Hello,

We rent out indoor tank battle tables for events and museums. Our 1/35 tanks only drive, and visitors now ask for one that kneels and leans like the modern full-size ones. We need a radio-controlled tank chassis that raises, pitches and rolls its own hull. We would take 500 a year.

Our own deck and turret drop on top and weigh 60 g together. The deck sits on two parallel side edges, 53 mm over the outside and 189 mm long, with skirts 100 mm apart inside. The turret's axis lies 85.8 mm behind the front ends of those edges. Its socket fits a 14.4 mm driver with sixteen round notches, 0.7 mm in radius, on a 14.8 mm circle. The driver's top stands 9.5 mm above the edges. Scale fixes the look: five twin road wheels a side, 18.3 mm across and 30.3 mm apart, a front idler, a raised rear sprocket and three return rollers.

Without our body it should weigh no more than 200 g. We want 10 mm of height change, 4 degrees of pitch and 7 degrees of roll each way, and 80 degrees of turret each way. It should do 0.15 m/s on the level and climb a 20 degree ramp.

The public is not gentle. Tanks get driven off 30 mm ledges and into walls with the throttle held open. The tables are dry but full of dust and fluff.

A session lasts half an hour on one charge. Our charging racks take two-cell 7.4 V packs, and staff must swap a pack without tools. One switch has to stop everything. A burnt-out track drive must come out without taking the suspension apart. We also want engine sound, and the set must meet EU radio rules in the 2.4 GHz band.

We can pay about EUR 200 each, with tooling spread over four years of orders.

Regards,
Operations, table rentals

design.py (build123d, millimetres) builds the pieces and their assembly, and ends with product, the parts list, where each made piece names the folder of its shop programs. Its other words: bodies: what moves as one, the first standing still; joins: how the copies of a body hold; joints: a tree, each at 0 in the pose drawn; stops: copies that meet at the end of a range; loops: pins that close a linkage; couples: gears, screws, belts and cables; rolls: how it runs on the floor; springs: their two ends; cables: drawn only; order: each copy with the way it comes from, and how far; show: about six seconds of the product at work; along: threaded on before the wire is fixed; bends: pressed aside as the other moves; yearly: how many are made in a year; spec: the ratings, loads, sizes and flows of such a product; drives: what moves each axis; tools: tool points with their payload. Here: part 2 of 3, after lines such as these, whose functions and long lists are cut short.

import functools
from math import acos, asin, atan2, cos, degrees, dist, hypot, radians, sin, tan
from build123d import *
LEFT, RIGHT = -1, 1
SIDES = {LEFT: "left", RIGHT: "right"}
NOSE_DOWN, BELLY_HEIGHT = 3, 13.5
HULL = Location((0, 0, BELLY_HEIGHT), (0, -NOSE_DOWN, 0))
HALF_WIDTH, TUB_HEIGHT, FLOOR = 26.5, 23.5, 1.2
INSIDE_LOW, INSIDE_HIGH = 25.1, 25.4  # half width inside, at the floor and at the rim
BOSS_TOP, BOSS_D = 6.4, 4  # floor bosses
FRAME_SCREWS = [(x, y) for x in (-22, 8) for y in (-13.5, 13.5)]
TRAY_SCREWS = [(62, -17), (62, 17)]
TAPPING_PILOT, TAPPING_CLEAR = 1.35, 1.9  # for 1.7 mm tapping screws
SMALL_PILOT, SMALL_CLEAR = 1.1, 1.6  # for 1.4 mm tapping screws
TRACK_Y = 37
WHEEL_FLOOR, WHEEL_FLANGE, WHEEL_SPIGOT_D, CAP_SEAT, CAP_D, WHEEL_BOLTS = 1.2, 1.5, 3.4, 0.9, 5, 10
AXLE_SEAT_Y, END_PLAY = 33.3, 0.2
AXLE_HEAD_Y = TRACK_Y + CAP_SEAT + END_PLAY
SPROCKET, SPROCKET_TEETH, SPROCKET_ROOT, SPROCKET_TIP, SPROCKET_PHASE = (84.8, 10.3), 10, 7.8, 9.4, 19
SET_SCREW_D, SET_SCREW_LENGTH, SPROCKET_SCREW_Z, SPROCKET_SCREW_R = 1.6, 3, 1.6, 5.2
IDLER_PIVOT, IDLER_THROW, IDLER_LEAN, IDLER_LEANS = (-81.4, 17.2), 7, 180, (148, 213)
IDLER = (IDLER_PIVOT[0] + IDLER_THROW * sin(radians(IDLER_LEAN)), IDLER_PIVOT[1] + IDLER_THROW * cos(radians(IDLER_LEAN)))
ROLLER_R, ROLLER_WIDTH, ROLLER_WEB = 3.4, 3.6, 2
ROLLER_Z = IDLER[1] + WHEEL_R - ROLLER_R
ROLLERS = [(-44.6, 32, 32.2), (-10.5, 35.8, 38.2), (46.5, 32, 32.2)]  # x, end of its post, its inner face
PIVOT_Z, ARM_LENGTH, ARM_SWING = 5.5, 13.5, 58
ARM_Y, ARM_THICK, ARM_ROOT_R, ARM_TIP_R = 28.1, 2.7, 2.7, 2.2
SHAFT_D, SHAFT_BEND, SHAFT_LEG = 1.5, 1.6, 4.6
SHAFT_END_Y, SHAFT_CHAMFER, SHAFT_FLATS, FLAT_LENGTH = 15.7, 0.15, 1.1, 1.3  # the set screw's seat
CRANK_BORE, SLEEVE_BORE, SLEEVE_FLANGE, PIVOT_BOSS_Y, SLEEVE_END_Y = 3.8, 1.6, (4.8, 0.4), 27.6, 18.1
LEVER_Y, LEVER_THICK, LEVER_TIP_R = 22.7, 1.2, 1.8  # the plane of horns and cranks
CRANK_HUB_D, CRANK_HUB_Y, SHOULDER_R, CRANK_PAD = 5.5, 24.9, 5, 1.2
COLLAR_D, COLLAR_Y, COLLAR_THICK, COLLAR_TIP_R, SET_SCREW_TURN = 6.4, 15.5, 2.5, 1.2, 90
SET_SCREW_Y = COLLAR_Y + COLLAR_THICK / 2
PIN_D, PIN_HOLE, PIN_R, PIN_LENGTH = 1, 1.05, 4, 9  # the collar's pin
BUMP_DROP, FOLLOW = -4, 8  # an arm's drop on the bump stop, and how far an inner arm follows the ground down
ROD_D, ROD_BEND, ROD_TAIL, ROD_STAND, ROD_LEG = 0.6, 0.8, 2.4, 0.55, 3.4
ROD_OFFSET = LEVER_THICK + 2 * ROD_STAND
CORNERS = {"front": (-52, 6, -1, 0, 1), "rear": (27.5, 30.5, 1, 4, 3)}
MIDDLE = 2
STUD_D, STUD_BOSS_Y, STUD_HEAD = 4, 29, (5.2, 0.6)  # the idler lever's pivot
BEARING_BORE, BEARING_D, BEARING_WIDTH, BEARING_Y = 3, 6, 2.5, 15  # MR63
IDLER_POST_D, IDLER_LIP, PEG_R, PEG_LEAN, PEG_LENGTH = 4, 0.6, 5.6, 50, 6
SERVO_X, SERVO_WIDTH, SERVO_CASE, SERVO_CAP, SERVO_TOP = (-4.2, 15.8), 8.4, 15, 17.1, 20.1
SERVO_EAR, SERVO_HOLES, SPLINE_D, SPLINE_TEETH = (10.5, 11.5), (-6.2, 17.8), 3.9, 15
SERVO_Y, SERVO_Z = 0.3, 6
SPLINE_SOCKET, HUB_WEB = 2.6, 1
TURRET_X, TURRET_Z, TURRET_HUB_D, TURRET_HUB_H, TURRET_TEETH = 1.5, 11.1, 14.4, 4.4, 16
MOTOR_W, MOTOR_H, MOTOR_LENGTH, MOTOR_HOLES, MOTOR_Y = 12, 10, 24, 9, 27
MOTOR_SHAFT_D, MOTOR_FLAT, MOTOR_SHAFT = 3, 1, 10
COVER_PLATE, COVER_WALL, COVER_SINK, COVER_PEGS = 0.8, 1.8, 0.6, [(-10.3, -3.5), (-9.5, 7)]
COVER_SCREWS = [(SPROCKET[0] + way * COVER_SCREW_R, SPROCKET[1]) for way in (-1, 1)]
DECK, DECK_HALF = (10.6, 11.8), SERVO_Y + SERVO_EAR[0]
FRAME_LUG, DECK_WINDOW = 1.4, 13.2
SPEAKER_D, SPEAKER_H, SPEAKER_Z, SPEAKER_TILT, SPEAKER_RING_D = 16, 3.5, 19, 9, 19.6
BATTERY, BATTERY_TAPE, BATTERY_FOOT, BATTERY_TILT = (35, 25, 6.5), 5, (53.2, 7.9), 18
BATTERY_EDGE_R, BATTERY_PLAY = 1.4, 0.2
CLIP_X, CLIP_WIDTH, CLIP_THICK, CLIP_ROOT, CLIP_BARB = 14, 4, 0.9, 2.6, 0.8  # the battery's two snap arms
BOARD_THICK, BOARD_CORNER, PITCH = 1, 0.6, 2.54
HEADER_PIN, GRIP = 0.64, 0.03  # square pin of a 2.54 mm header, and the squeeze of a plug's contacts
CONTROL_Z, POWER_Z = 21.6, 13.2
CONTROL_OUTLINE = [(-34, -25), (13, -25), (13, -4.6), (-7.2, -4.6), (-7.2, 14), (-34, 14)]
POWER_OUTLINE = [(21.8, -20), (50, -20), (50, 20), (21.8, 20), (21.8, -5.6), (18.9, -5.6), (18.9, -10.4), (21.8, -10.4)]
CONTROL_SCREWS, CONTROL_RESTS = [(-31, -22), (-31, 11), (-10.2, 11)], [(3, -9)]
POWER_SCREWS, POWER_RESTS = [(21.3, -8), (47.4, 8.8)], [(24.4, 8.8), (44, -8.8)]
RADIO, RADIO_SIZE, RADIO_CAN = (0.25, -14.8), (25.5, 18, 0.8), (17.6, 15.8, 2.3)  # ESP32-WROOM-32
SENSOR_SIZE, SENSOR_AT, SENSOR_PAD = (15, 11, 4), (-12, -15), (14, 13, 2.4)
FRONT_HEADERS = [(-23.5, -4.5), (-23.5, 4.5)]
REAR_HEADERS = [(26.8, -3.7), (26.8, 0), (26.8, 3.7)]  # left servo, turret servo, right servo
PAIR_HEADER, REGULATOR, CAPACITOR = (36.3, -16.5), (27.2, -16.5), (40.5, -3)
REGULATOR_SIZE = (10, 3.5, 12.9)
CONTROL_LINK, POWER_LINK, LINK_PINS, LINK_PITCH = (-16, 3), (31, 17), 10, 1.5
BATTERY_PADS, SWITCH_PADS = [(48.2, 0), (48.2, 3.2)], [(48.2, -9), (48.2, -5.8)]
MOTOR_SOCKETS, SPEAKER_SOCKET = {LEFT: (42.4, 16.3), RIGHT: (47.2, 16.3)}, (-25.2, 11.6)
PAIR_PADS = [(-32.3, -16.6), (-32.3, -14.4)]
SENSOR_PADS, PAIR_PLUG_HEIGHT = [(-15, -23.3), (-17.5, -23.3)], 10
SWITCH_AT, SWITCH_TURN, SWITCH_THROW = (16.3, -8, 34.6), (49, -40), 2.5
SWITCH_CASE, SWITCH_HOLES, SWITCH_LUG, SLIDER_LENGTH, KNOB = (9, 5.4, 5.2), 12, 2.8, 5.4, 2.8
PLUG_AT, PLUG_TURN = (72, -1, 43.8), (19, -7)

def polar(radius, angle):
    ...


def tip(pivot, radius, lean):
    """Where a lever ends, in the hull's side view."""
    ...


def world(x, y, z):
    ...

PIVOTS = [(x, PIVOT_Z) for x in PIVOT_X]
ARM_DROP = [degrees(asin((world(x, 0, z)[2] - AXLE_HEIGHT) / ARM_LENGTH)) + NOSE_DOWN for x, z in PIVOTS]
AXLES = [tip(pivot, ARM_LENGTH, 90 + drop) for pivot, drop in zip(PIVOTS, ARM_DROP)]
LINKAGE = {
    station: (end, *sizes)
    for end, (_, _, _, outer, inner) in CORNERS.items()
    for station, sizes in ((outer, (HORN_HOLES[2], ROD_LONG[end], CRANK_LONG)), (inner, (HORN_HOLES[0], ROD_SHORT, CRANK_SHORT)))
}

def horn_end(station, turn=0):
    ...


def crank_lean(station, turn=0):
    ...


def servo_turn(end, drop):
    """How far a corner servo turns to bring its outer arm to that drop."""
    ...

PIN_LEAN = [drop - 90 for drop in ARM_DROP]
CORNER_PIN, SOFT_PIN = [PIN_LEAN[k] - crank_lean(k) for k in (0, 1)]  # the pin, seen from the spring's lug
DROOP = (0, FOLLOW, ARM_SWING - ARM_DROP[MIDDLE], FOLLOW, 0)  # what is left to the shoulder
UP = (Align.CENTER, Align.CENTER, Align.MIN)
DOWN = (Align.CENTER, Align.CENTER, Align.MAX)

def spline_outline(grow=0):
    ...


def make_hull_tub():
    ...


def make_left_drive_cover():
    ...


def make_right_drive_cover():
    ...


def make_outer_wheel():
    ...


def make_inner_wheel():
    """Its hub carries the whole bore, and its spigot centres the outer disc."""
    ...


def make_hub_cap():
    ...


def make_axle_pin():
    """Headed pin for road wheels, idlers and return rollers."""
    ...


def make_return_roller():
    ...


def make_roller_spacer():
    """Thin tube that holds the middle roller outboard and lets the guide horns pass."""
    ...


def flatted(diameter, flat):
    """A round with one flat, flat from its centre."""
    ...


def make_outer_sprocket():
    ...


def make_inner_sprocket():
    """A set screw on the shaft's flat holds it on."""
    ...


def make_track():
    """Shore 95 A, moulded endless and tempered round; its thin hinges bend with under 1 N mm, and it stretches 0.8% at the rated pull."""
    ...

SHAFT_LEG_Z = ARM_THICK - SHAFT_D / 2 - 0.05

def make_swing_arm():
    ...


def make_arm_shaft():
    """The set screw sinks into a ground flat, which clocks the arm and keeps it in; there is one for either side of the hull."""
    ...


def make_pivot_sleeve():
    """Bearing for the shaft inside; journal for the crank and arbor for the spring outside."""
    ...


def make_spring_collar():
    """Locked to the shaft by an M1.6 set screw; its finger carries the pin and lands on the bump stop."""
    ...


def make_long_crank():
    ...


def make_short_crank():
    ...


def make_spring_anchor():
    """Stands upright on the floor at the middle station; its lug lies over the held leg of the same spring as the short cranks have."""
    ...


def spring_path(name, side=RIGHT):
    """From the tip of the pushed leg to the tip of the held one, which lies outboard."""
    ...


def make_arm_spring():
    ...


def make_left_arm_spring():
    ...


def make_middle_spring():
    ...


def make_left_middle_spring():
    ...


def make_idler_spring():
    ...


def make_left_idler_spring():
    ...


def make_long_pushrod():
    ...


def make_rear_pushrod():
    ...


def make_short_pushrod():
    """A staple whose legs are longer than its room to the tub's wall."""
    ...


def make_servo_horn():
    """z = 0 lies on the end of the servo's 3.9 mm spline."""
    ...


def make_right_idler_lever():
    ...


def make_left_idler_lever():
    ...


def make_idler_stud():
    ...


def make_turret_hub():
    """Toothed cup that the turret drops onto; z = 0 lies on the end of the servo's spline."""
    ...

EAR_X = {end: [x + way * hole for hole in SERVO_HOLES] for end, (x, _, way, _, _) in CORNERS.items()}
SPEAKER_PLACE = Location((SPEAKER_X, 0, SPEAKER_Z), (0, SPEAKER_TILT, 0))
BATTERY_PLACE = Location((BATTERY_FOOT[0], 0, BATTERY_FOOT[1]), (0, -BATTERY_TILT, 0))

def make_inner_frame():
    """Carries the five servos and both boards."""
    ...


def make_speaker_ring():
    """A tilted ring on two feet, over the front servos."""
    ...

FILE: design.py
def make_battery_tray():
    """Holds the battery tilted over the motors and screens it from them; rims stop it four ways, and two snap arms hold it down."""
    length, width, height = BATTERY
    floor, wall, lip, low_lip, slit = 0.9, 1.2, 3, 1.8, 0.6
    half, cells = width / 2 + BATTERY_PLAY, length - BATTERY_TAPE
    front = (Align.MIN, Align.CENTER, Align.MIN)
    with BuildPart() as tray:
        with Locations(BATTERY_PLACE * Pos(-wall - BATTERY_PLAY, 0, -floor)):
            Box(length + wall, 2 * (half + wall), floor, align=front)
            Box(cells + 2 * (wall + BATTERY_PLAY), 2 * (half + wall), floor + low_lip, align=front)
            Box(cells - 5, 2 * (half + wall), floor + lip, align=front)
        for x, y in TRAY_SCREWS:
            side = 1 if y > 0 else -1
            with BuildSketch(Plane.XY.offset(BOSS_TOP)):
                with Locations((x, y - side * 1.05)):
                    RectangleRounded(5, 6.5, 0.5)
            extrude(amount=FRAME_LUG)
            with Locations((x - 0.5, side * (half + wall / 2), BOSS_TOP)):
                Box(4, wall, 5, align=UP)
            with Locations((x, y, BOSS_TOP + FRAME_LUG)):
                Hole(TAPPING_CLEAR / 2, depth=FRAME_LUG)
        with Locations(BATTERY_PLACE * Pos(-BATTERY_PLAY, 0, 0)):
            Box(cells + 2 * BATTERY_PLAY, 2 * half, lip + 1, align=front, mode=Mode.SUBTRACT)
        # Each snap arm rises from a foot under the floor; its barb lies over the pouch's rounded edge, behind a 30 degree lead-in
        inner, outer, barb, catch = half - slit, half + CLIP_THICK, half - CLIP_BARB, height - BATTERY_PLAY
        crown = catch + 0.3 + CLIP_BARB / tan(radians(30))
        for side in SIDES:
            with Locations(BATTERY_PLACE * Pos(CLIP_X, side * (inner + wall), -floor)):
                Box(CLIP_WIDTH + 2 * slit, 2 * wall, floor + lip, align=UP, mode=Mode.SUBTRACT)
            with BuildSketch(Plane(BATTERY_PLACE * Plane.YZ.offset(CLIP_X).location)):
                foot = [(inner - wall, -floor), (inner - wall, -CLIP_ROOT - floor), (outer, -CLIP_ROOT - floor)]
                hook = [(outer, crown), (half, crown), (barb, catch + 0.3), (barb, catch), (half, catch - 0.6)]
                Polygon(*[(side * y, z) for y, z in [*foot, *hook, (half, -CLIP_ROOT), (inner, -CLIP_ROOT), (inner, -floor)][::side]], align=None)
            extrude(amount=CLIP_WIDTH / 2, both=True)
    return tray.part


def bare_board(outline, screws):
    with BuildPart() as board:
        with BuildSketch() as plan:
            Polygon(*outline, align=None)
            fillet(plan.vertices(), BOARD_CORNER)
            with Locations(*screws):
                Circle(TAPPING_CLEAR / 2, mode=Mode.SUBTRACT)
        extrude(amount=BOARD_THICK)
    return board.part


def make_control_board():
    return bare_board(CONTROL_OUTLINE, CONTROL_SCREWS)


def make_power_board():
    return bare_board(POWER_OUTLINE, POWER_SCREWS)


# ---------------------------------------------------------------- bought parts


def make_servo():
    start, stop = SERVO_X
    with BuildPart() as case:
        with Locations(((start + stop) / 2, 0)):
            Box(stop - start, SERVO_WIDTH, SERVO_CASE, align=UP)
        fillet(case.edges().filter_by(Axis.Z), 0.6)
        with BuildSketch(Plane.XY.offset(SERVO_EAR[0])):
            with Locations(((start + stop) / 2, 0)):
                RectangleRounded(SERVO_HOLES[1] - SERVO_HOLES[0] + 3.4, SERVO_WIDTH - 0.4, 1)
            with Locations(*[(x, 0) for x in SERVO_HOLES]):
                Circle(SMALL_CLEAR / 2, mode=Mode.SUBTRACT)
        extrude(amount=SERVO_EAR[1] - SERVO_EAR[0])
        with BuildSketch(Plane.XY.offset(SERVO_CASE)):
            Circle(SERVO_WIDTH / 2 - 0.1)
            SlotCenterPoint((2.4, 0), (0, 0), 4)
        extrude(amount=SERVO_CAP - SERVO_CASE)
        with Locations((0, 0, SERVO_CAP)):
            Hole(SPLINE_D / 2 + 0.04, depth=5)
    return case.part


def make_servo_output():
    with BuildPart() as output:
        with Locations((0, 0, SERVO_CAP + 0.2)):
            Cylinder(SPLINE_D / 2, 5.1, align=DOWN)
        with BuildSketch(Plane.XY.offset(SERVO_CAP + 0.2)):
            Polygon(*spline_outline(-0.01), align=None)
        extrude(amount=SERVO_TOP - SERVO_CAP - 0.2)
        with Locations((0, 0, SERVO_TOP)):
            Hole(0.8, depth=4.2)
    return output.part


def make_gearmotor():
    gearbox = 9
    with BuildPart() as motor:
        Box(MOTOR_W, MOTOR_H, gearbox, align=DOWN)
        with BuildSketch(Plane.XY.offset(-gearbox)):
            Circle(MOTOR_W / 2)
            Rectangle(MOTOR_W, MOTOR_H, mode=Mode.INTERSECT)
        extrude(amount=gearbox - MOTOR_LENGTH)
        Cylinder(2, 0.7, align=UP)
        with Locations((0, 0, -MOTOR_LENGTH)):
            Cylinder(2.4, 1, align=DOWN)
            with GridLocations(MOTOR_HOLES, 0, 2, 1):
                Box(0.3, 1.5, 1.6, align=DOWN)
        with Locations((0, 0, 0.7)):
            Hole(MOTOR_SHAFT_D / 2 + 0.03, depth=8)
        with GridLocations(MOTOR_HOLES, 0, 2, 1):
            Cylinder(0.8, 2.6, align=DOWN, mode=Mode.SUBTRACT)
    return motor.part


def make_gearmotor_shaft():
    with BuildPart() as shaft:
        with Locations((0, 0, 2)):
            Cylinder(MOTOR_SHAFT_D / 2, 9.2, align=DOWN)
        extrude(flatted(MOTOR_SHAFT_D, MOTOR_FLAT), amount=MOTOR_SHAFT)
    return shaft.part


def ring(outside, inside, height):
    with BuildPart() as part:
        Cylinder(outside / 2, height, align=UP)
        Hole(inside / 2)
        chamfer(part.edges().filter_by(GeomType.CIRCLE), 0.08)
    return part.part


def make_bearing_inner():
    return ring(4.2, BEARING_BORE, BEARING_WIDTH)


def make_bearing_outer():
    return ring(BEARING_D, 4.3, BEARING_WIDTH)


def pan_screw(d, length, head_d, head_h, point):
    with BuildPart() as screw:
        Cylinder(head_d / 2, head_h, align=UP)
        fillet(screw.edges().sort_by(Axis.Z)[-1], head_h * 0.45)
        with Locations((0, 0, head_h)):
            Box(head_d * 0.55, d / 4, head_h * 0.6, align=DOWN, mode=Mode.SUBTRACT)
            Box(d / 4, head_d * 0.55, head_h * 0.6, align=DOWN, mode=Mode.SUBTRACT)
        Cylinder(d / 2, length - point, align=DOWN)
        with Locations((0, 0, point - length)):
            Cone(max(d / 2 - point, 0.15), d / 2, point, align=DOWN)
    return screw.part


def dowel(d, length):
    with BuildPart() as pin:
        Cylinder(d / 2, length, align=UP)
        chamfer(pin.edges().filter_by(GeomType.CIRCLE), d / 10)
    return pin.part


def make_set_screw():
    with BuildPart() as screw:
        Cylinder(SET_SCREW_D / 2, SET_SCREW_LENGTH, align=DOWN)
        chamfer(screw.edges().sort_by(Axis.Z)[0], 0.19)
        with BuildSketch():
            RegularPolygon(0.35, 6, major_radius=False)
        extrude(amount=-0.8, mode=Mode.SUBTRACT)
    return screw.part


def make_battery():
    length, width, height = BATTERY
    with BuildPart() as pack:
        Box(length - BATTERY_TAPE, width, height, align=(Align.MIN, Align.CENTER, Align.MIN))
        fillet(pack.edges().filter_by(Axis.X), BATTERY_EDGE_R)
        # The seam between the two pouches, and the edge of each one's folded flap
        with Locations(*[(0, side * width / 2, height / 2 + z) for side in SIDES for z in (-1.3, 0, 1.3)]):
            Box(length, 0.5, 0.3, align=(Align.MIN, Align.CENTER, Align.CENTER), mode=Mode.SUBTRACT)
    return pack.part


def make_battery_protection():
    """The protection board under the tape at the pack's end."""
    _, width, height = BATTERY
    with BuildPart() as end:
        with Locations((0, 0, height - 0.3)):
            Box(BATTERY_TAPE, width - 0.6, height - 2.4, align=(Align.MIN, Align.CENTER, Align.MAX))
        fillet(end.edges().group_by(Axis.X)[-1], 1.2)
    return end.part


def make_speaker():
    with BuildPart() as speaker:
        with BuildSketch(Plane.XZ):
            Polygon((0, -SPEAKER_H), (SPEAKER_D / 2, -SPEAKER_H), (SPEAKER_D / 2, -0.1), (7.2, -0.1), (3.6, -1), (2, -0.5), (0, -0.3), align=None)
        revolve(axis=Axis.Z)
    return speaker.part


def make_radio_module():
    length, _, height = RADIO_SIZE
    with BuildPart() as module:
        Box(*RADIO_SIZE, align=UP)
        with Locations((1.1 + (RADIO_CAN[0] - length) / 2, 0, height)):
            Box(*RADIO_CAN, align=UP)
    return module.part


def soft_block(size, radius):
    with BuildPart() as block:
        Box(*size, align=UP)
        fillet(block.edges().filter_by(Axis.X), radius)
    return block.part


def make_regulator():
    """Open step-down module, upright on three pins at 2.54 mm."""
    length, depth, height = REGULATOR_SIZE
    with BuildPart() as module:
        Box(3 * PITCH, 2.5, 2.5, align=UP)
        with Locations((0, 0.75, 2.5)):
            Box(length, 1, height - 2.5, align=UP)
        with Locations((2.2, -1, height - 3.2)):
            Box(4, depth - 1, 4)
        with Locations((-2.6, -0.5, height - 4), (-2.6, -0.5, height - 8), (2, -0.5, height - 8)):
            Box(3.2, 1.5, 2)
    return module.part


def header(pins):
    with BuildPart() as part:
        Box(pins * PITCH, 2.5, 2.5, align=UP)
        with GridLocations(PITCH, 0, pins, 1):
            Box(HEADER_PIN, HEADER_PIN, 8.3, align=UP)
    return part.part


def plug(pins, height=14):
    with BuildPart() as part:
        Box(pins * PITCH, 2.5, height, align=UP)
        chamfer(part.edges().filter_by(Axis.Z).group_by(Axis.Y)[0], 0.4)
        with GridLocations(PITCH, 0, pins, 1):
            Box(HEADER_PIN - GRIP, HEADER_PIN - GRIP, 6, align=UP, mode=Mode.SUBTRACT)
            with Locations((0, 1.25, 6)):
                Box(1.4, 0.7, height - 8, align=UP, mode=Mode.SUBTRACT)
        with GridLocations(PITCH, 2.5, pins - 1, 2):
            Box(0.4, 0.5, height, align=UP, mode=Mode.SUBTRACT)
    return part.part


ZH_TOP = 5.7


def zh_socket(pins):
    """JST ZH, 1.5 mm pitch."""
    length = (pins + 1) * LINK_PITCH
    with BuildPart() as socket:
        Box(length, 3.5, 4.5, align=UP)
        with Locations((0, 0.2, 1.2)):
            Box(length - 1.2, 2.2, 4, align=UP, mode=Mode.SUBTRACT)
    return socket.part


def zh_plug(pins):
    length = (pins + 1) * LINK_PITCH
    with BuildPart() as part:
        with Locations((0, 0.2, 1.2)):
            Box(length - 1.2, 2.2 + GRIP, 3.3, align=UP)
        with Locations((0, 0.2, 4.5)):
            Box(length, 2.8, ZH_TOP - 4.5, align=UP)
    return part.part


def make_switch():
    """Slide switch: the flange lies on z = 0, the lugs point up, the knob down."""
    length, width, height = SWITCH_CASE
    with BuildPart() as case:
        with BuildSketch():
            RectangleRounded(SWITCH_HOLES + 3, width, 0.8)
            with GridLocations(SWITCH_HOLES, 0, 2, 1):
                Circle(0.9, mode=Mode.SUBTRACT)
        extrude(amount=0.5)
        Box(length, width, height, align=UP)
        with Locations((0, 0, height)):
            with GridLocations(PITCH, PITCH, 3, 2):
                Box(0.4, 1.2, SWITCH_LUG, align=UP)
        with Locations((0, 0, height + SWITCH_LUG - 1.1)):
            with GridLocations(0, PITCH, 1, 2):
                Box(length, 0.5, 1.4, mode=Mode.SUBTRACT)  # the lugs' eyes
        # The lug plate shows as a seam, and four tabs of the case are crimped over it
        with BuildSketch(Plane.XY.offset(height - 1.1)):
            Rectangle(length, width)
            Rectangle(length - 0.3, width - 0.3, mode=Mode.SUBTRACT)
        extrude(amount=0.15, mode=Mode.SUBTRACT)
        with Locations((0, 0, height - 1.1)):
            with GridLocations(length - 2, width - 0.7, 2, 2):
                Box(1.2, 0.7, 1.5, align=UP)
        with Locations((0, 0, 0.5)):
            Box(SLIDER_LENGTH + SWITCH_THROW, 3.7, 2.1, align=UP, mode=Mode.SUBTRACT)
        Box(KNOB + 0.1 + SWITCH_THROW, KNOB + 0.1, 0.5, align=UP, mode=Mode.SUBTRACT)
    return case.part


def make_switch_slider():
    with BuildPart() as slider:
        with Locations((0, 0, 0.55)):
            Box(SLIDER_LENGTH, 3.6, 2, align=UP)
            Box(KNOB, KNOB, 3.6, align=DOWN)
    return slider.part


def make_battery_socket():
    with BuildPart() as socket:
        Box(9.5, 6.2, 4, align=(Align.MIN, Align.CENTER, Align.CENTER))
        with Locations((0, 0, 2)):
            Box(6, 3.6, 0.8, align=(Align.MIN, Align.CENTER, Align.MIN))
        Box(0.7, 6.6, 4.4, align=(Align.MIN, Align.CENTER, Align.CENTER))  # the rim of its mouth
        Box(5, 5, 2.8, align=(Align.MIN, Align.CENTER, Align.CENTER), mode=Mode.SUBTRACT)
    return socket.part


def make_battery_plug():
    with BuildPart() as part:
        Box(6, 5.8, 3.6, align=(Align.MAX, Align.CENTER, Align.CENTER))
        with Locations(*[(0, side * 2.9, z) for side in SIDES for z in (-0.6, 0.6)]):
            Box(3, 0.8, 0.5, align=(Align.MAX, Align.CENTER, Align.CENTER), mode=Mode.SUBTRACT)  # ribs for the fingers
        Box(5, 5, 2.8 + GRIP, align=(Align.MIN, Align.CENTER, Align.CENTER))
    return part.part


# ---------------------------------------------------------------- places


def outboard(side, at, y, lean=90):
    """A place on a cross axis: z points outboard, x along the lean."""
    return HULL * Location(Plane(origin=(at[0], side * y, at[1]), x_dir=(sin(radians(lean)), 0, cos(radians(lean))), z_dir=(0, side, 0)))


def inboard(side, at, y, lean=90):
    return outboard(-side, at, -y, lean)


def across(side, at, y, lean):
    """The same way round on both sides: z points to the right."""
    return outboard(RIGHT, at, side * y, lean)


def level(at, z, turn=0):
    return HULL * Location((*at, z), (0, 0, turn))


def spot(place, *point):
    return tuple((place * Pos(*point)).position)


def rod_place(side, station):
    start, stop = horn_end(station), tip(PIVOTS[station], LINKAGE[station][3], crank_lean(station))
    return outboard(side, start, LEVER_Y + LEVER_THICK + ROD_STAND, degrees(atan2(stop[0] - start[0], stop[1] - start[1])))


def collar_place(side, station):
    return across(side, PIVOTS[station], SET_SCREW_Y, PIN_LEAN[station]) * Pos(0, 0, -COLLAR_THICK / 2)


def spring_place(side, station):
    pin = SOFT_PIN if DROOP[station] else CORNER_PIN
    return outboard(side, PIVOTS[station], (COLLAR_Y + COLLAR_THICK + LEVER_Y) / 2, PIN_LEAN[station] - pin)


def idler_spring_place(side):
    return outboard(side, IDLER_PIVOT, (BEARING_Y + 2 * BEARING_WIDTH + IDLER_LIP + INSIDE_LOW + END_PLAY) / 2, 0)


def servo_place(side, end):
    return outboard(side, (CORNERS[end][0], SERVO_Z), SERVO_Y, 90 * CORNERS[end][2])


def output_place(side, end):
    return outboard(side, (CORNERS[end][0], SERVO_Z), SERVO_Y, CORNERS[end][1])


STATIONS = [(side, k) for side in SIDES for k in range(5)]
OUTER = [(side, CORNERS[end][3]) for side in SIDES for end in CORNERS]
INNER = [(side, CORNERS[end][4]) for side in SIDES for end in CORNERS]
SERVOS = [(side, end) for side in SIDES for end in CORNERS]
SOFT = [(side, k) for side in SIDES for k in (1, MIDDLE, 3)]
WHEELS = [(side, AXLES[k]) for side, k in STATIONS] + [(side, IDLER) for side in SIDES]
ROLLER_PLACES = [outboard(side, (x, ROLLER_Z), face) for side in SIDES for x, _, face in ROLLERS]
BEARING_PLACES = [outboard(side, IDLER_PIVOT, BEARING_Y + k * BEARING_WIDTH) for side in SIDES for k in range(2)]
SPROCKET_LEAN = 90 + NOSE_DOWN - SPROCKET_PHASE
MOTOR_PLACES = {side: outboard(side, SPROCKET, MOTOR_Y) for side in SIDES}
TURRET = level((TURRET_X, 0), TURRET_Z)
CASE_PLACES = [servo_place(*servo) for servo in SERVOS] + [TURRET]
OUTPUT_PLACES = [output_place(*servo) for servo in SERVOS] + [TURRET]
CONTROL_TOP, POWER_TOP = CONTROL_Z + BOARD_THICK, POWER_Z + BOARD_THICK
RADIO_TOP = CONTROL_TOP + RADIO_SIZE[2] + RADIO_CAN[2]
SENSOR_Z = RADIO_TOP + SENSOR_PAD[2]
LYING = Rot(0, -90, 0) * Rot(0, 0, -90)  # an angled header, with its pins to the front
HEADER_PLACES = [level((x - 1.5, y), CONTROL_TOP + 1.25) * LYING for x, y in FRONT_HEADERS] + [level(at, POWER_TOP) for at in REAR_HEADERS]
PAIR_PLACE = level(PAIR_HEADER, POWER_TOP, 90)
LINK_PLACES = [level(CONTROL_LINK, CONTROL_TOP, 90), level(POWER_LINK, POWER_TOP)]
LEAD_PLACES = [*[level(at, POWER_TOP, 90) for at in MOTOR_SOCKETS.values()], level(SPEAKER_SOCKET, CONTROL_TOP)]
SWITCH_PLACE = HULL * Pos(*SWITCH_AT) * Rot(0, SWITCH_TURN[0], 0) * Rot(0, 0, SWITCH_TURN[1])
PLUG_PLACE = HULL * Pos(*PLUG_AT) * Rot(0, 0, PLUG_TURN[1]) * Rot(0, PLUG_TURN[0], 0) * Pos(-1.2, 0, 0)

if __name__ == "__main__":
    sleeve, arm, shaft, collar, axle_pin = make_pivot_sleeve(), make_swing_arm(), make_arm_shaft(), make_spring_collar(), make_axle_pin()
    long_crank, short_crank, anchor, horn = make_long_crank(), make_short_crank(), make_spring_anchor(), make_servo_horn()
    arm_spring, middle_spring, left_arm_spring, left_middle_spring = make_arm_spring(), make_middle_spring(), make_left_arm_spring(), make_left_middle_spring()
    long_rod, rear_rod, short_rod, stud = make_long_pushrod(), make_rear_pushrod(), make_short_pushrod(), make_idler_stud()
    outer_wheel, inner_wheel, cap, roller, spacer = make_outer_wheel(), make_inner_wheel(), make_hub_cap(), make_return_roller(), make_roller_spacer()
    outer_sprocket, inner_sprocket, track = make_outer_sprocket(), make_inner_sprocket(), make_track()
    servo, output, motor, motor_shaft = make_servo(), make_servo_output(), make_gearmotor(), make_gearmotor_shaft()
    inner_ring, outer_ring, collar_pin, peg = make_bearing_inner(), make_bearing_outer(), dowel(PIN_D, PIN_LENGTH), dowel(PIN_D, PEG_LENGTH)
    set_screw, horn_screw, motor_screw = make_set_screw(), pan_screw(1.6, 4, 3.2, 1.3, 0.19), pan_screw(1.6, 3, 3.2, 1.3, 0.19)
    small_screw, screw = pan_screw(1.4, 4, 2.7, 1.16, 1.12), pan_screw(1.7, 5, 3.2, 1.41, 1.36)
    servo_header, servo_plug, link_socket, link_plug = header(3), plug(3), zh_socket(LINK_PINS), zh_plug(LINK_PINS)
    lead_socket, lead_plug = zh_socket(2), zh_plug(2)
    assembly = Compound(children=[
        HULL * make_hull_tub(),  # Hull tub
        outboard(LEFT, SPROCKET, HALF_WIDTH) * make_left_drive_cover(),  # Left drive cover
        outboard(RIGHT, SPROCKET, HALF_WIDTH) * make_right_drive_cover(),  # Right drive cover
        *[outboard(s, PIVOTS[k], PIVOT_BOSS_Y) * sleeve for s, k in STATIONS],  # Pivot sleeve
        *[outboard(s, PIVOTS[k], ARM_Y, 90 + ARM_DROP[k]) * arm for s, k in STATIONS],  # Swing arm
        *[outboard(s, PIVOTS[k], ARM_Y + SHAFT_LEG_Z, 90 + ARM_DROP[k]) * shaft for s, k in STATIONS],  # Arm shaft
        *[collar_place(s, k) * collar for s, k in STATIONS],  # Spring collar
        *[outboard(s, tip(PIVOTS[k], PIN_R, PIN_LEAN[k]), COLLAR_Y) * collar_pin for s, k in STATIONS],  # Collar pin
        *[collar_place(s, k) * Rot(0, 0, SET_SCREW_TURN) * Pos(SHAFT_FLATS / 2 + SET_SCREW_LENGTH, 0, COLLAR_THICK / 2) * Rot(0, 90, 0) * set_screw for s, k in STATIONS],  # Set screw
        *[inboard(s, SPROCKET, TRACK_Y, SPROCKET_LEAN) * Pos(MOTOR_FLAT + SET_SCREW_LENGTH, 0, SPROCKET_SCREW_Z) * Rot(0, 90, 0) * set_screw for s in SIDES],  # Set screw
        *[outboard(s, PIVOTS[k], LEVER_Y, crank_lean(k)) * long_crank for s, k in OUTER],  # Long crank
        *[outboard(s, PIVOTS[k], LEVER_Y, crank_lean(k)) * short_crank for s, k in INNER],  # Short crank
        *[outboard(s, PIVOTS[MIDDLE], LEVER_Y, 0) * anchor for s in SIDES],  # Spring anchor
        *[spring_place(s, k) * arm_spring for s, k in OUTER if s == RIGHT],  # Arm spring
        *[spring_place(s, k) * left_arm_spring for s, k in OUTER if s == LEFT],  # Left arm spring
        *[spring_place(s, k) * middle_spring for s, k in SOFT if s == RIGHT],  # Middle spring
        *[spring_place(s, k) * left_middle_spring for s, k in SOFT if s == LEFT],  # Left middle spring
        *[rod_place(s, CORNERS["front"][3]) * long_rod for s in SIDES],  # Long pushrod
        *[rod_place(s, CORNERS["rear"][3]) * rear_rod for s in SIDES],  # Rear pushrod
        *[rod_place(s, k) * short_rod for s, k in INNER],  # Short pushrod
        *[outboard(s, at, TRACK_Y) * outer_wheel for s, at in WHEELS],  # Outer wheel
        *[inboard(s, at, TRACK_Y) * inner_wheel for s, at in WHEELS],  # Inner wheel
        *[outboard(s, at, TRACK_Y + CAP_SEAT) * cap for s, at in WHEELS],  # Hub cap
        *[outboard(s, at, AXLE_HEAD_Y) * axle_pin for s, at in WHEELS],  # Axle pin
        *[place * Pos(0, 0, ROLLER_WEB + END_PLAY) * axle_pin for place in ROLLER_PLACES],  # Axle pin
        *[place * roller for place in ROLLER_PLACES],  # Return roller
        *[outboard(s, (ROLLERS[1][0], ROLLER_Z), ROLLERS[1][1]) * spacer for s in SIDES],  # Roller spacer
        *[outboard(s, IDLER_PIVOT, STUD_BOSS_Y) * stud for s in SIDES],  # Idler stud
        *[inboard(s, tip(IDLER_PIVOT, PEG_R, PEG_LEAN), STUD_BOSS_Y) * peg for s in SIDES],  # Spring peg
        idler_spring_place(RIGHT) * make_idler_spring(),  # Idler spring
        idler_spring_place(LEFT) * make_left_idler_spring(),  # Left idler spring
        *[place * inner_ring for place in BEARING_PLACES],  # Bearing inner ring
        *[place * outer_ring for place in BEARING_PLACES],  # Bearing outer ring
        outboard(LEFT, IDLER_PIVOT, BEARING_Y, IDLER_LEAN) * make_left_idler_lever(),  # Left idler lever
        outboard(RIGHT, IDLER_PIVOT, BEARING_Y, IDLER_LEAN) * make_right_idler_lever(),  # Right idler lever
        *[MOTOR_PLACES[s] * motor for s in SIDES],  # Gearmotor
        *[outboard(s, SPROCKET, MOTOR_Y, SPROCKET_LEAN) * motor_shaft for s in SIDES],  # Gearmotor shaft
        *[MOTOR_PLACES[s] * Pos(way * MOTOR_HOLES / 2, 0, COVER_WALL - COVER_SINK) * motor_screw for s in SIDES for way in (-1, 1)],  # Motor screw
        *[inboard(s, SPROCKET, TRACK_Y, SPROCKET_LEAN) * inner_sprocket for s in SIDES],  # Inner sprocket
        *[outboard(s, SPROCKET, TRACK_Y, SPROCKET_LEAN) * outer_sprocket for s in SIDES],  # Outer sprocket
        *[Location((0, s * TRACK_Y, 0), (90, 0, 0)) * track for s in SIDES],  # Track
        HULL * make_inner_frame(),  # Inner frame
        *[place * servo for place in CASE_PLACES[:4]],  # Corner servo
        *[place * output for place in OUTPUT_PLACES[:4]],  # Corner servo output
        *[place * Pos(0, 0, SERVO_TOP) * horn for place in OUTPUT_PLACES[:4]],  # Servo horn
        TURRET * servo,  # Turret servo
        TURRET * output,  # Turret servo output
        TURRET * Pos(0, 0, SERVO_TOP) * make_turret_hub(),  # Turret hub
        *[place * Pos(0, 0, SERVO_TOP + HUB_WEB) * horn_screw for place in OUTPUT_PLACES],  # Horn screw
        *[place * Pos(x, 0, SERVO_EAR[1]) * small_screw for place in CASE_PLACES for x in SERVO_HOLES],  # Small screw
        *[level((x, 0), DECK[1] + 1) * small_screw for x in EAR_X["front"]],  # Small screw
        *[outboard(s, at, HALF_WIDTH + COVER_PLATE) * small_screw for s in SIDES for at in COVER_SCREWS],  # Cover screw
        *[level(at, BOSS_TOP + FRAME_LUG) * screw for at in FRAME_SCREWS + TRAY_SCREWS],  # Tapping screw
        *[level(at, CONTROL_TOP) * screw for at in CONTROL_SCREWS],  # Tapping screw
        *[level(at, POWER_TOP) * screw for at in POWER_SCREWS],  # Tapping screw
        HULL * make_speaker_ring(),  # Speaker ring
        HULL * SPEAKER_PLACE * make_speaker(),  # Speaker
        HULL * make_battery_tray(),  # Battery tray
        HULL * BATTERY_PLACE * make_battery(),  # Battery
        HULL * BATTERY_PLACE * Pos(BATTERY[0] - BATTERY_TAPE, 0, 0) * make_battery_protection(),  # Battery protection
        level((0, 0), CONTROL_Z) * make_control_board(),  # Control board
        level((0, 0), POWER_Z) * make_power_board(),  # Power board
        level(RADIO, CONTROL_TOP) * make_radio_module(),  # Radio module
        level((SENSOR_AT[0] + 6, SENSOR_AT[1]), RADIO_TOP) * soft_block(SENSOR_PAD, 0.9),  # Sensor pad
        level(SENSOR_AT, SENSOR_Z) * soft_block(SENSOR_SIZE, 1.2),  # Tilt sensor
        level(REGULATOR, POWER_TOP) * make_regulator(),  # Regulator
        *[place * servo_header for place in HEADER_PLACES],  # Servo header
        *[place * Pos(0, 0, 2.5) * servo_plug for place in HEADER_PLACES],  # Servo plug
        PAIR_PLACE * header(2),  # Pair header
        PAIR_PLACE * Pos(0, 0, 2.5) * plug(2, PAIR_PLUG_HEIGHT),  # Pair plug
        *[place * link_socket for place in LINK_PLACES],  # Link socket
        *[place * link_plug for place in LINK_PLACES],  # Link plug
        *[place * lead_socket for place in LEAD_PLACES],  # Lead socket
        *[place * lead_plug for place in LEAD_PLACES],  # Lead plug
        SWITCH_PLACE * make_switch(),  # Switch
        SWITCH_PLACE * Pos(-SWITCH_THROW / 2, 0, 0) * make_switch_slider(),  # Switch slider
        PLUG_PLACE * make_battery_socket(),  # Battery socket
        PLUG_PLACE * make_battery_plug(),  # Battery plug
    ])


# ---------------------------------------------------------------- product

OLIVE, PINK = "#6f6849 plastic", "#f3d4dc plastic"
ACROSS, HULL_UP = (0, 1, 0), tuple(Vector(world(0, 0, 1)) - Vector(world(0, 0, 0)))
SERVO_NAME = "3.7 g digital servo 20 x 8.4, 4.8-6 V, 0.07 N m, 0.45 A stalled"
MOTOR_NAME = "micro metal gear motor, N20 size, 6 V, 100:1, 220 rpm, 0.13 N m and 0.67 A stalled"
BEARING_NAME = "ball bearing MR63ZZ 3 x 6 x 2.5"
SWITCH_NAME = "slide switch DPDT 0.5 A 50 V"
BATTERY_NAME = "lithium polymer battery 2S 7.4 V 200 mAh 25C, two 302530 cells on a balancing protection board with its own thermistor"

def made(name, material, finish, **more):
    return {name: {"folder": name.lower().replace(" ", "_"), "material": material, "finish": finish, **more}}


def bought(name, what, finish, material, grams, **more):
    return {name: {"bought": what, "finish": finish, "material": material, "grams": grams, **more}}


def tapped(start, stop):
    return {"male": False, "d": 1.6, "pitch": 0.35, "from": start, "to": stop}


SPLINE_THREAD = [tapped((0, 0, SERVO_TOP), (0, 0, SERVO_TOP - 4.2))]
COLLAR_THREAD = [tapped(*[(*polar(r, SET_SCREW_TURN), COLLAR_THICK / 2) for r in (COLLAR_D / 2, SHAFT_D / 2)])]
SPROCKET_THREAD = [tapped((SPROCKET_SCREW_R, 0, SPROCKET_SCREW_Z), (MOTOR_FLAT, 0, SPROCKET_SCREW_Z))]
PIECES = {
    **made("Hull tub", "PS", OLIVE),
    **made("Left drive cover", "PS", OLIVE),
    **made("Right drive cover", "PS", OLIVE),
    **made("Swing arm", "PS", OLIVE),
    **made("Outer wheel", "PS", OLIVE),
    **made("Inner wheel", "PS", OLIVE),
    **made("Hub cap", "PS", OLIVE),
    **made("Return roller", "PS", "#4a4936 plastic"),
    **made("Inner sprocket", "PS", OLIVE, threads=SPROCKET_THREAD),
    **made("Outer sprocket", "PS", OLIVE),
    **made("Track", "TPU", "#2f2e30 plastic"),
    **made("Pivot sleeve", "brass C360", "brass"),
    **made("Spring collar", "brass C260", "brass", threads=COLLAR_THREAD),
    **made("Idler stud", "brass C360", "brass"),
    **made("Roller spacer", "brass C260", "brass"),
    **made("Axle pin", "stainless steel 304", "stainless steel"),
    **made("Arm shaft", "stainless steel 304", "blackened steel"),
    **made("Long pushrod", "stainless steel 304", "stainless steel"),
    **made("Rear pushrod", "stainless steel 304", "stainless steel"),
    **made("Short pushrod", "stainless steel 304", "stainless steel"),
    **made("Arm spring", "spring steel", "steel", flexible=True),
    **made("Middle spring", "spring steel", "steel", flexible=True),
    **made("Idler spring", "spring steel", "steel", flexible=True),
    **made("Left arm spring", "spring steel", "steel", flexible=True),
    **made("Left middle spring", "spring steel", "steel", flexible=True),
    **made("Left idler spring", "spring steel", "steel", flexible=True),
    **made("Long crank", "PA12", PINK),
    **made("Short crank", "PA12", PINK),
    **made("Spring anchor", "PA12", PINK),
    **made("Servo horn", "PA6-GF30", PINK),
    **made("Left idler lever", "PA12", PINK),
    **made("Right idler lever", "PA12", PINK),
    **made("Inner frame", "PA12", PINK),
    **made("Speaker ring", "PA12", PINK),
    **made("Battery tray", "PA12", PINK),
    **made("Turret hub", "PA6", "#eee0b4 plastic"),
    **made("Control board", "FR4", "green"),
    **made("Power board", "FR4", "green"),
    **bought("Collar pin", "hardened dowel pin 1 x 9", "steel", "bearing steel 100Cr6", 0.055),
    "Spring peg": {"bought": "ISO2338 1x6"},
    "Set screw": {"bought": "ISO4026 M1.6x3"},
    "Horn screw": {"bought": "ISO7045 M1.6x4"},
    "Motor screw": {"bought": "ISO7045 M1.6x3"},
    "Small screw": {"bought": "TAPPING 1.4x4"},
    "Cover screw": {"bought": "TAPPING 1.4x4", "finish": "blackened steel"},
    "Tapping screw": {"bought": "TAPPING 1.7x5"},
    **bought("Bearing inner ring", BEARING_NAME, "steel", "bearing steel 100Cr6", 0.1),
    **bought("Bearing outer ring", BEARING_NAME, "steel", "bearing steel 100Cr6", 0.2),
    **bought("Gearmotor", MOTOR_NAME, "zinc steel", "steel", 9, threads=[tapped((x, 0, 0), (x, 0, -2.6)) for x in (-MOTOR_HOLES / 2, MOTOR_HOLES / 2)]),
    **bought("Gearmotor shaft", MOTOR_NAME, "steel", "steel", 0.7),
    **bought("Corner servo", SERVO_NAME, "black plastic", "ABS", 3.4),
    **bought("Corner servo output", SERVO_NAME, "white plastic", "acetal (POM)", 0.3, threads=SPLINE_THREAD),
    **bought("Turret servo", SERVO_NAME + ", blue case", "#1f5fa8 plastic", "PC", 3.4),
    **bought("Turret servo output", SERVO_NAME + ", blue case", "white plastic", "acetal (POM)", 0.3, threads=SPLINE_THREAD),
    **bought("Speaker", "speaker 16 mm, 32 ohm 0.3 W", "#2a1c24 plastic", "ABS", 1.3),
    **bought("Battery", BATTERY_NAME, "#b9b4b8 paint", "aluminium", 10),
    **bought("Battery protection", BATTERY_NAME, "#cf9418 plastic", "FR4", 1),
    **bought("Radio module", "ESP32-WROOM-32 module 3.3 V", "#a9a6a2 paint", "FR4", 2.3),
    **bought("Sensor pad", "double-sided foam mounting pad 14 x 13", "#f0dc62 plastic", "foam", 0.1),
    **bought("Tilt sensor", "MPU-6050 inertial sensor module 3.3 V, wrapped in tape", "#f3e56c plastic", "FR4", 1.2),
    **bought("Regulator", "open-frame step-down regulator module 5 V 3 A with TPS62133, upright, 10 x 3.5 on 3 pins", "#3f9a70 plastic", "FR4", 1.8),
    **bought("Servo header", "pin header 1 x 3, 2.54 mm, 3 A", "black plastic", "PBT-GF30", 0.15),
    **bought("Servo plug", "servo plug 3 poles, 2.54 mm, 3 A", "black plastic", "PA6", 0.3),
    **bought("Pair header", "pin header 1 x 2, 2.54 mm, 3 A", "black plastic", "PBT-GF30", 0.1),
    **bought("Pair plug", "crimp plug 2 poles, 2.54 mm, 3 A", "black plastic", "PA6", 0.2),
    **bought("Link socket", "JST ZH socket B10B-ZR, 1 A a pin", "white plastic", "PA6", 0.3),
    **bought("Link plug", "JST ZH plug ZHR-10, 1 A a pin", "white plastic", "PA6", 0.2),
    **bought("Lead socket", "JST ZH socket B2B-ZR, 1 A a pin", "white plastic", "PA6", 0.08),
    **bought("Lead plug", "JST ZH plug ZHR-2, 1 A a pin", "white plastic", "PA6", 0.05),
    **bought("Switch", SWITCH_NAME, "blackened steel", "steel", 1),
    **bought("Switch slider", SWITCH_NAME, "black plastic", "PA6", 0.2),
    **bought("Battery socket", "Molex 51006 socket, 2 poles, 2 mm", "white plastic", "PA6", 0.3),
    **bought("Battery plug", "Molex 51005 plug, 2 poles, 2 mm", "white plastic", "PA6", 0.2),
}

bodies, joins, joints, stops, loops, couples, springs, bends, drives = {"hull": ["Hull tub-1"]}, [], [], [], [], [], [], [], []
TUB, FRAME = "Hull tub-1", "Inner frame-1"


def copies(name, *numbers):
    return [f"{name}-{n}" for n in numbers]


def hinge(name, on, members, side, at, y, **more):
    """A body and its hinge on a cross axis, both under one name."""
    bodies[name] = members
    joints.append({"name": name, "type": "hinge", "on": on, "moves": name, "at": world(at[0], side * y, at[1]), "axis": ACROSS, **more})


def limits(name, on, members, side, at, y, travel, pairs, **more):
    """pairs: the two copies that meet at either end."""
    hinge(name, on, members, side, at, y, range=travel, **more)
    stops.extend({"joint": name, "at": end, "between": between} for end, between in zip(travel, pairs))


def handed(kind, side, number=1):
    return f"{kind if side == RIGHT else 'Left ' + kind.lower()}-{number}"


def spring(kind, side, number, place, pushes, rests_on):
    path = spring_path(kind, side)
    springs.append({"copy": handed(kind, side, number), "from": [rests_on, spot(place, path @ 1)], "to": [pushes, spot(place, path @ 0)]})


def station_spring(side, station):
    """Its kind, its side and its number there."""
    kind, group = ("Middle spring", SOFT) if (side, station) in SOFT else ("Arm spring", OUTER)
    return kind, side, [k for s, k in group if s == side].index(station) + 1


def rod_copy(side, station):
    if (side, station) in INNER:
        return f"Short pushrod-{INNER.index((side, station)) + 1}"
    return f"{'Long' if LINKAGE[station][0] == 'front' else 'Rear'} pushrod-{1 if side == LEFT else 2}"


def rides(name, copy, side):
    """A wheel that the track turns by rolling under or over it."""
    n = 1 if side == LEFT else 2
    couples.append({"follows": name, "drive": f"{SIDES[side]} sprocket", "between": [copy, f"Outer sprocket-{n}"], "belt": f"Track-{n}"})


def wheel(name, on, carrier, n):
    side, at = WHEELS[n - 1]
    outer, inner, hub_cap = f"Outer wheel-{n}", f"Inner wheel-{n}", f"Hub cap-{n}"
    hinge(name, on, [outer, inner, hub_cap], side, at, TRACK_Y - 2)
    joins.extend([[outer, inner, "glue"], [hub_cap, outer, "glue"], [f"Axle pin-{n}", carrier, "glue"]])
    if at not in (AXLES[0], AXLES[-1]):
        bends.extend([f"Track-{1 if side == LEFT else 2}", disc] for disc in (outer, inner))
    rides(name, outer, side)


for n, (side, end) in enumerate(SERVOS, 1):
    name = f"{end} {SIDES[side]} servo"
    members = [f"Corner servo output-{n}", f"Servo horn-{n}", f"Horn screw-{n}"]
    hinge(name, "hull", members, side, (CORNERS[end][0], SERVO_Z), SERVO_CASE, range=[servo_turn(end, drop) for drop in (0, ARM_SWING)])
    drives.append({"joint": name, "by": [f"Corner servo-{n}", members[0]], "rated": 0.035, "peak": 0.07, "speed": 500})

for n, (side, k) in enumerate(STATIONS, 1):
    name, pin, soft = f"{SIDES[side]} arm {k + 1}", f"Collar pin-{n}", (side, k) in SOFT
    members = [f"{piece}-{n}" for piece in ("Swing arm", "Arm shaft", "Spring collar", "Collar pin", "Set screw", "Axle pin")]
    joins += [[f"Pivot sleeve-{n}", TUB, "glue"], [members[0], members[1], "glue"], [pin, members[2], "glue"]]
    if k in LINKAGE:
        size, group = ("Short", INNER) if soft else ("Long", OUTER)
        m, lever, rod = group.index((side, k)) + 1, f"{SIDES[side]} crank {k + 1}", f"{SIDES[side]} rod {k + 1}"
        seat, bearing_y = f"{size} crank-{m}", LEVER_Y + LEVER_THICK / 2
        hinge(lever, "hull", [seat], side, PIVOTS[k], CRANK_HUB_Y - 0.6)
        hinge(rod, lever, [rod_copy(side, k)], side, tip(PIVOTS[k], LINKAGE[k][3], crank_lean(k)), LEVER_Y)
        loops.append({"between": [rod, f"{LINKAGE[k][0]} {SIDES[side]} servo"], "at": spot(rod_place(side, k), 0, 0, -ROD_OFFSET / 2), "axis": ACROSS})
    else:
        lever, seat, bearing_y = "hull", f"Spring anchor-{1 if side == LEFT else 2}", HALF_WIDTH
        joins.append([seat, TUB, "glue"])
    # A soft arm reaches its lower stop only when the floor falls away under it
    limits(name, lever, members, side, PIVOTS[k], bearing_y, [BUMP_DROP - ARM_DROP[k], DROOP[k]], [[members[2], TUB], [pin, seat]], lifted=soft)
    spring(*station_spring(side, k), spring_place(side, k), name, lever)
    wheel(f"{SIDES[side]} wheel {k + 1}", name, members[0], n)

for n, (side, word) in enumerate(SIDES.items(), 1):
    name, members = f"{word} sprocket", [f"Gearmotor shaft-{n}", f"Inner sprocket-{n}", f"Outer sprocket-{n}", f"Set screw-{10 + n}"]
    hinge(name, "hull", members, side, SPROCKET, MOTOR_Y - 2)
    drives.append({"joint": name, "by": [f"Gearmotor-{n}", members[0]], "rated": 0.03, "peak": 0.13, "speed": 1320})
    joins.append([members[2], members[1], "glue"])

    name, lever, rings = f"{word} tensioner", f"{word.title()} idler lever-1", (2 * n - 1, 2 * n)
    travel = [lean - IDLER_LEAN for lean in IDLER_LEANS]
    limits(name, "hull", [lever, *copies("Bearing outer ring", *rings), f"Axle pin-{10 + n}"], side, IDLER_PIVOT, BEARING_Y + BEARING_WIDTH, travel, 2 * [[lever, TUB]])
    spring("Idler spring", side, 1, idler_spring_place(side), name, "hull")
    joins += [[f"Idler stud-{n}", TUB, "glue"], [f"Spring peg-{n}", TUB, "glue"]]
    joins += [[ring, lever, "glue"] for ring in copies("Bearing outer ring", *rings)]
    joins += [[ring, f"Idler stud-{n}", "glue"] for ring in copies("Bearing inner ring", *rings)]
    wheel(f"{word} idler", name, lever, 10 + n)

    for k, (x, _, face) in enumerate(ROLLERS, 1):
        m = 3 * (n - 1) + k
        hinge(f"{word} roller {k}", "hull", [f"Return roller-{m}"], side, (x, ROLLER_Z), face + 1)
        joins.append([f"Axle pin-{12 + m}", TUB, "glue"])
        rides(f"{word} roller {k}", f"Return roller-{m}", side)

bodies["turret"] = ["Turret servo output-1", "Turret hub-1", "Horn screw-5"]
joints.append({"name": "turret", "type": "hinge", "on": "hull", "moves": "turret", "at": spot(TURRET, 0, 0, SERVO_CASE), "axis": HULL_UP, "range": [-90, 90]})
drives.append({"joint": "turret", "by": ["Turret servo-1", "Turret servo output-1"], "rated": 0.035, "peak": 0.07, "speed": 500})


def way(place, *vector):
    return tuple(Vector(spot(place, *vector)) - place.position)


bodies["switch"] = ["Switch slider-1"]
joints.append({"name": "switch", "type": "slide", "on": "hull", "moves": "switch", "at": spot(SWITCH_PLACE, 0, 0, 1.5), "axis": way(SWITCH_PLACE, 1, 0, 0), "range": [0, SWITCH_THROW], "holds_by": ["Switch slider-1", "Switch-1"]})
stops += [{"joint": "switch", "at": end, "between": ["Switch slider-1", "Switch-1"]} for end in (0, SWITCH_THROW)]

CONTROL, POWER = "Control board-1", "Power board-1"
ON_CONTROL = ["Radio module-1", "Servo header-1", "Servo header-2", "Link socket-1", "Lead socket-3"]
ON_POWER = ["Regulator-1", *copies("Servo header", 3, 4, 5), "Pair header-1", "Link socket-2", *copies("Lead socket", 1, 2)]
joins += [[part, CONTROL, "solder"] for part in ON_CONTROL] + [[part, POWER, "solder"] for part in ON_POWER]
joins += [[f"Servo plug-{n}", f"Servo header-{n}", "press"] for n in range(1, 6)] + [[f"Link plug-{n}", f"Link socket-{n}", "press"] for n in (1, 2)]
joins += [[f"Lead plug-{n}", f"Lead socket-{n}", "press"] for n in (1, 2, 3)]
joins += [["Pair plug-1", "Pair header-1", "press"], ["Battery plug-1", "Battery socket-1", "press"], ["Speaker-1", "Speaker ring-1", "glue"]]
joins += [["Sensor pad-1", "Radio module-1", "glue"], ["Tilt sensor-1", "Sensor pad-1", "glue"], ["Battery-1", "Battery tray-1", "snap"]]
joins.append(["Battery protection-1", "Battery-1", "glue"])  # soldered to the cells' tabs and taped over

# Rails and leads
# 7.4 V, 0.4 A running and 3.7 A with everything stalled: battery - plug pair - 2 A polyfuse - IRF7404 on the power board.
#   The slide switch (the stop: it cuts every drive) carries only that transistor's gate current.
#   The rail feeds two DRV8837 bridges (1.8 A each, pulsed to 6 V; they brake by shorting) and, by a plugged red and black lead each, both gearmotors
#   (0.15 A running, 0.67 A stalled); a 0.2 A polyfuse in each motor's lead trips within seconds of a jam.
#   The pack balances its two cells and watches their heat on its own board, so it is charged through the same two poles.
# 5 V, 3 A: the upright regulator, which runs up to full duty and so holds the rail until the pack is empty.
#   It feeds five servos (0.45 A each stalled) by their three-wire leads: rear and turret at
#   the power board's headers, front at the control board's. Each servo reads its own potentiometer. The speaker hangs on a transistor.
# 3.3 V, 0.5 A: AMS1117 on the control board, for the ESP32 (radio and mixer) and the tilt sensor (red, black; blue, green, yellow for
#   I2C and interrupt, soldered to the module's own pads).
# The ten-wire link runs pin for pin: 5 V and ground on two pins each, four motor inputs and the rear servos' pulses;
#   the yellow and green pair carries the turret's pulse and the battery's divided voltage.
cables = []


def in_hull(place, *point):
    return tuple((HULL.inverse() * place * Pos(*point)).position)


def wire(d, colour, points, leaves=None, arrives=None):
    """A wire through points of the hull; it leaves and arrives along the directions given."""
    points = [Vector(p) for p in points]
    steps = [(b - a).normalized() for a, b in zip(points, points[1:])]
    ways = [Vector(leaves or steps[0]), *[a + b for a, b in zip(steps, steps[1:])], Vector(arrives or steps[-1])]
    cables.append({"d": d, "finish": f"{colour} plastic", "through": [["hull", world(*p), way(HULL, *w.normalized())] for p, w in zip(points, ways)]})


def shrink(d, start, stop):
    """A heat-shrink sleeve over a splice."""
    wire(d, BLACK, [start, stop])


def moved(points, offset, times):
    return [Vector(p) + Vector(offset) * times for p in points]


RISING, FALLING = (0, 0, 1), (0, 0, -1)
RED, BLACK, BROWN, ORANGE, YELLOW, GREEN, BLUE = "#e0284a", "#1c1a1a", "#5c3420", "#f08a30", "#eedc48", "#1fa884", "#3560b0"
PLUG_WAY = Vector(in_hull(PLUG_PLACE, 1, 0, 0)) - Vector(in_hull(PLUG_PLACE, 0, 0, 0))
LUG_WAY = Vector(in_hull(SWITCH_PLACE, 0, 0, 1)) - Vector(SWITCH_AT)
BATTERY_WAY = Vector(1, 0, tan(radians(BATTERY_TILT)))
PLUG_TOP = 16.5

for k, colour, pad in ((1, RED, BATTERY_PADS[0]), (-1, BLACK, BATTERY_PADS[1])):
    start = in_hull(HULL * BATTERY_PLACE, BATTERY[0], -k - 6, BATTERY[2] - 2.3)
    route = moved([(89.2, -5.6, 27.5), (89, -5.1, 31.5), (86.2, -3.8, 37)], (0.2, -0.7, 0.2), k)
    wire(1.4, colour, [start, *route, in_hull(PLUG_PLACE, 9.5, -k, 0)], BATTERY_WAY, -PLUG_WAY)
    shrink(1.9, *route[:2])
    route = moved([(58, 0.6, 46.3), (51.5, 1, 39), (48.4, 1.5, 26), (48.2, 1.6, 22)], (0.6, -0.8, 0), k)
    wire(1.4, colour, [in_hull(PLUG_PLACE, -6, -k, 0), *route, (*pad, POWER_TOP)], -PLUG_WAY, FALLING)
    shrink(1.9, *route[-2:])
for k, pad in zip((-1, 1), SWITCH_PADS):
    route = moved([(26, -8, 42.6), (37, -10.5, 45), (48.5, -13.5, 49.5), (54.6, -9.5, 51.8), (55, -6.5, 43), (49.8, -7.4, 30), (48.5, -7.4, 24), (48.2, -7.4, 20.5)], (0.3, 0.6, -0.4), k)
    wire(1.1, RED, [in_hull(SWITCH_PLACE, (k - 1) * PITCH / 2, PITCH / 2, SWITCH_CASE[2] + SWITCH_LUG), *route, (*pad, POWER_TOP)], LUG_WAY + Vector(1, 0, -0.3), FALLING)
    shrink(1.5, *route[-2:])

for k, colour, pad in zip((-1, 1), (YELLOW, GREEN), PAIR_PADS):
    twist = [(-28, -17, 29.3), (-19.5, -15.5, 33.6), (-11, -14.5, 34), (-3, -14, 33.7), (7.5, -17.5, 31.3)]
    twist = [Vector(p) + Vector(0, *polar(0.55 * k, 90 + 130 * n)) for n, p in enumerate(twist)]
    start = [(*pad, CONTROL_Z), (pad[0] - 3.4, pad[1], 18.2), (pad[0] - 6.6, pad[1], 22)]
    low = moved([(15.5, -20, 28), (18.6, -19.7, 21.5), (24.5, -19.6, 16.3), (38, -19.6, 16.3), (44.4, -18.8, 21.5)], (-0.35, 0, -0.45), k)
    pin = (PAIR_HEADER[0], PAIR_HEADER[1] + k * PITCH / 2, POWER_TOP + 2.5 + PAIR_PLUG_HEIGHT)
    wire(1, colour, [*start, *twist, *low, (pin[0] + 7.6, pin[1], pin[2]), (pin[0] + 3.8, pin[1], pin[2] + 3.7), pin], FALLING, FALLING)

SENSOR_END, SENSOR_TOP = SENSOR_AT[0] + SENSOR_SIZE[0] / 2, SENSOR_Z + SENSOR_SIZE[2]
for k, colour in enumerate((BLUE, GREEN, YELLOW)):
    pad = (-5.9 + PITCH * k, RADIO[1] - RADIO_SIZE[1] / 2 + 0.3, CONTROL_TOP + RADIO_SIZE[2])
    route = moved([(-1, -24.2, 27), (2.6, -21.3, 29.6), (0.5, -17.3, 30.3)], (1.3, 0.2, 0), k)
    wire(1, colour, [pad, *route, (SENSOR_END, -16.8 + 1.3 * k, SENSOR_Z + 2)], (1, -0.4, 1), (-1, 0, 0))
wire(0.8, BLACK, [(-7, -11.3, SENSOR_TOP), (-6.5, -14.6, 35.8), (-4.8, -20.5, 34), (-4.6, -23, 29), (-9.5, -24.3, 25.8), (*SENSOR_PADS[0], CONTROL_TOP)], RISING, (-0.4, 0, -1))
wire(0.8, RED, [(SENSOR_AT[0] - SENSOR_SIZE[0] / 2, -18, SENSOR_Z + 2), (-22.8, -20.4, 28.2), (-20.2, -23.2, 25.6), (*SENSOR_PADS[1], CONTROL_TOP)], (-1, 0, 0), (0.4, 0, -1))

LEAD = {-1: BROWN, 0: "#dc2a1e", 1: ORANGE}
for k, colour in LEAD.items():
    for side, (x, y) in zip(SIDES, FRONT_HEADERS):
        start = (x - 1.5 - PLUG_TOP, y + k * PITCH, CONTROL_TOP + 1.25)
        over = moved([(start[0] - 3, y + 1 + k, 27), (-37, y / 2 + 7, 29.6 - side), (-29.5, 15.3, 28 - side), (-28.5 - side, 17.4, 19), (-32 - side, 15.6, 8), (-36.5, 7.5 + side, 3.8)], (-0.45, 0.2, 0.45), k)
        wire(0.7, colour, [start, *over, (CORNERS["front"][0] - SERVO_X[0], side * 2.6, SERVO_Z + 0.7 * k)], (-1, 0, 0), (-1, 0, 0))
    for side, (x, y) in zip((LEFT, 0, RIGHT), REAR_HEADERS):
        start = (x - k * PITCH, y, POWER_TOP + PLUG_TOP)
        over = [(start[0] + 3 + 0.3 * k, y, start[2] + 2.9 + 0.3 * k), (34.2 - 0.7 * k, y, 28)]
        if side:
            under = moved([(34.2, side * 6.5, 19.5), (29, side * 12, 17.9), (20.5, side * 13, 16.6), (15.6, side * 13.2, 9), (15.5, side * 8, 4)], (-0.4, 0.3 * side, 0.45), k)
            wire(0.7, colour, [start, *over, *under, (CORNERS["rear"][0] + SERVO_X[0], side * 2.6, SERVO_Z + 0.7 * k)], RISING, (1, 0, 0))
        else:
            under = moved([(33.5, 5, 22.5), (28, 9.5, 20.5), (18, 10, 17)], (0, 0, 0.7), k)
            wire(0.7, colour, [start, *over, *under, (TURRET_X + 12.5, SERVO_WIDTH / 2, TURRET_Z + 2.6 + 0.7 * k)], RISING, (0, -1, 0))

for k in range(LINK_PINS):
    pin, row = (k - (LINK_PINS - 1) / 2) * LINK_PITCH, 0.3 * (-1) ** k
    start, stop = [in_hull(place, pin, 0.2, ZH_TOP) for place in LINK_PLACES]
    bundle = ((-9.5, 12.8, 30.8, -90), (-1, 16.5, 25, -10), (14, 17.2, 21.5, 90))  # it makes a half twist
    route = [Vector(x, y, z) + Vector(0, *polar(0.21 * pin, twist)) + Vector(0, *polar(row, twist + 90)) for x, y, z, twist in bundle]
    wire(0.6, "#f0a8b4" if k % 2 else "#f4eeee", [start, (start[0] + 1.6, start[1] + 2.2, 31.8 - 0.1 * pin), *route, (stop[0] - 3, stop[1], 22.6 + 0.1 * pin), stop], RISING, FALLING)

for side, place in zip(SIDES, LEAD_PLACES):
    for k, colour in ((-1, RED), (1, BLACK)):
        start = in_hull(place, k * LINK_PITCH / 2, 0.2, ZH_TOP)
        route = moved([(54.5, 16.6, 18.5), (60, 16.6, 13.2), (68, 16.6, 11.3), (73.5, 12, 8.5), (76, 2 + side, 8.7)], (0, 0.45 * k, 0.45 * side), 1)
        inner = [(SPROCKET[0], side * 0.8, SPROCKET[1] - 3.6)] if k > 0 else []
        lug = (SPROCKET[0] + k * MOTOR_HOLES / 2, side * (MOTOR_Y - MOTOR_LENGTH - 1.6), SPROCKET[1])
        wire(0.8, colour, [start, (start[0] + 3.3, start[1], start[2] + 3.2 + 0.45 * side), *route, *inner, lug], RISING)
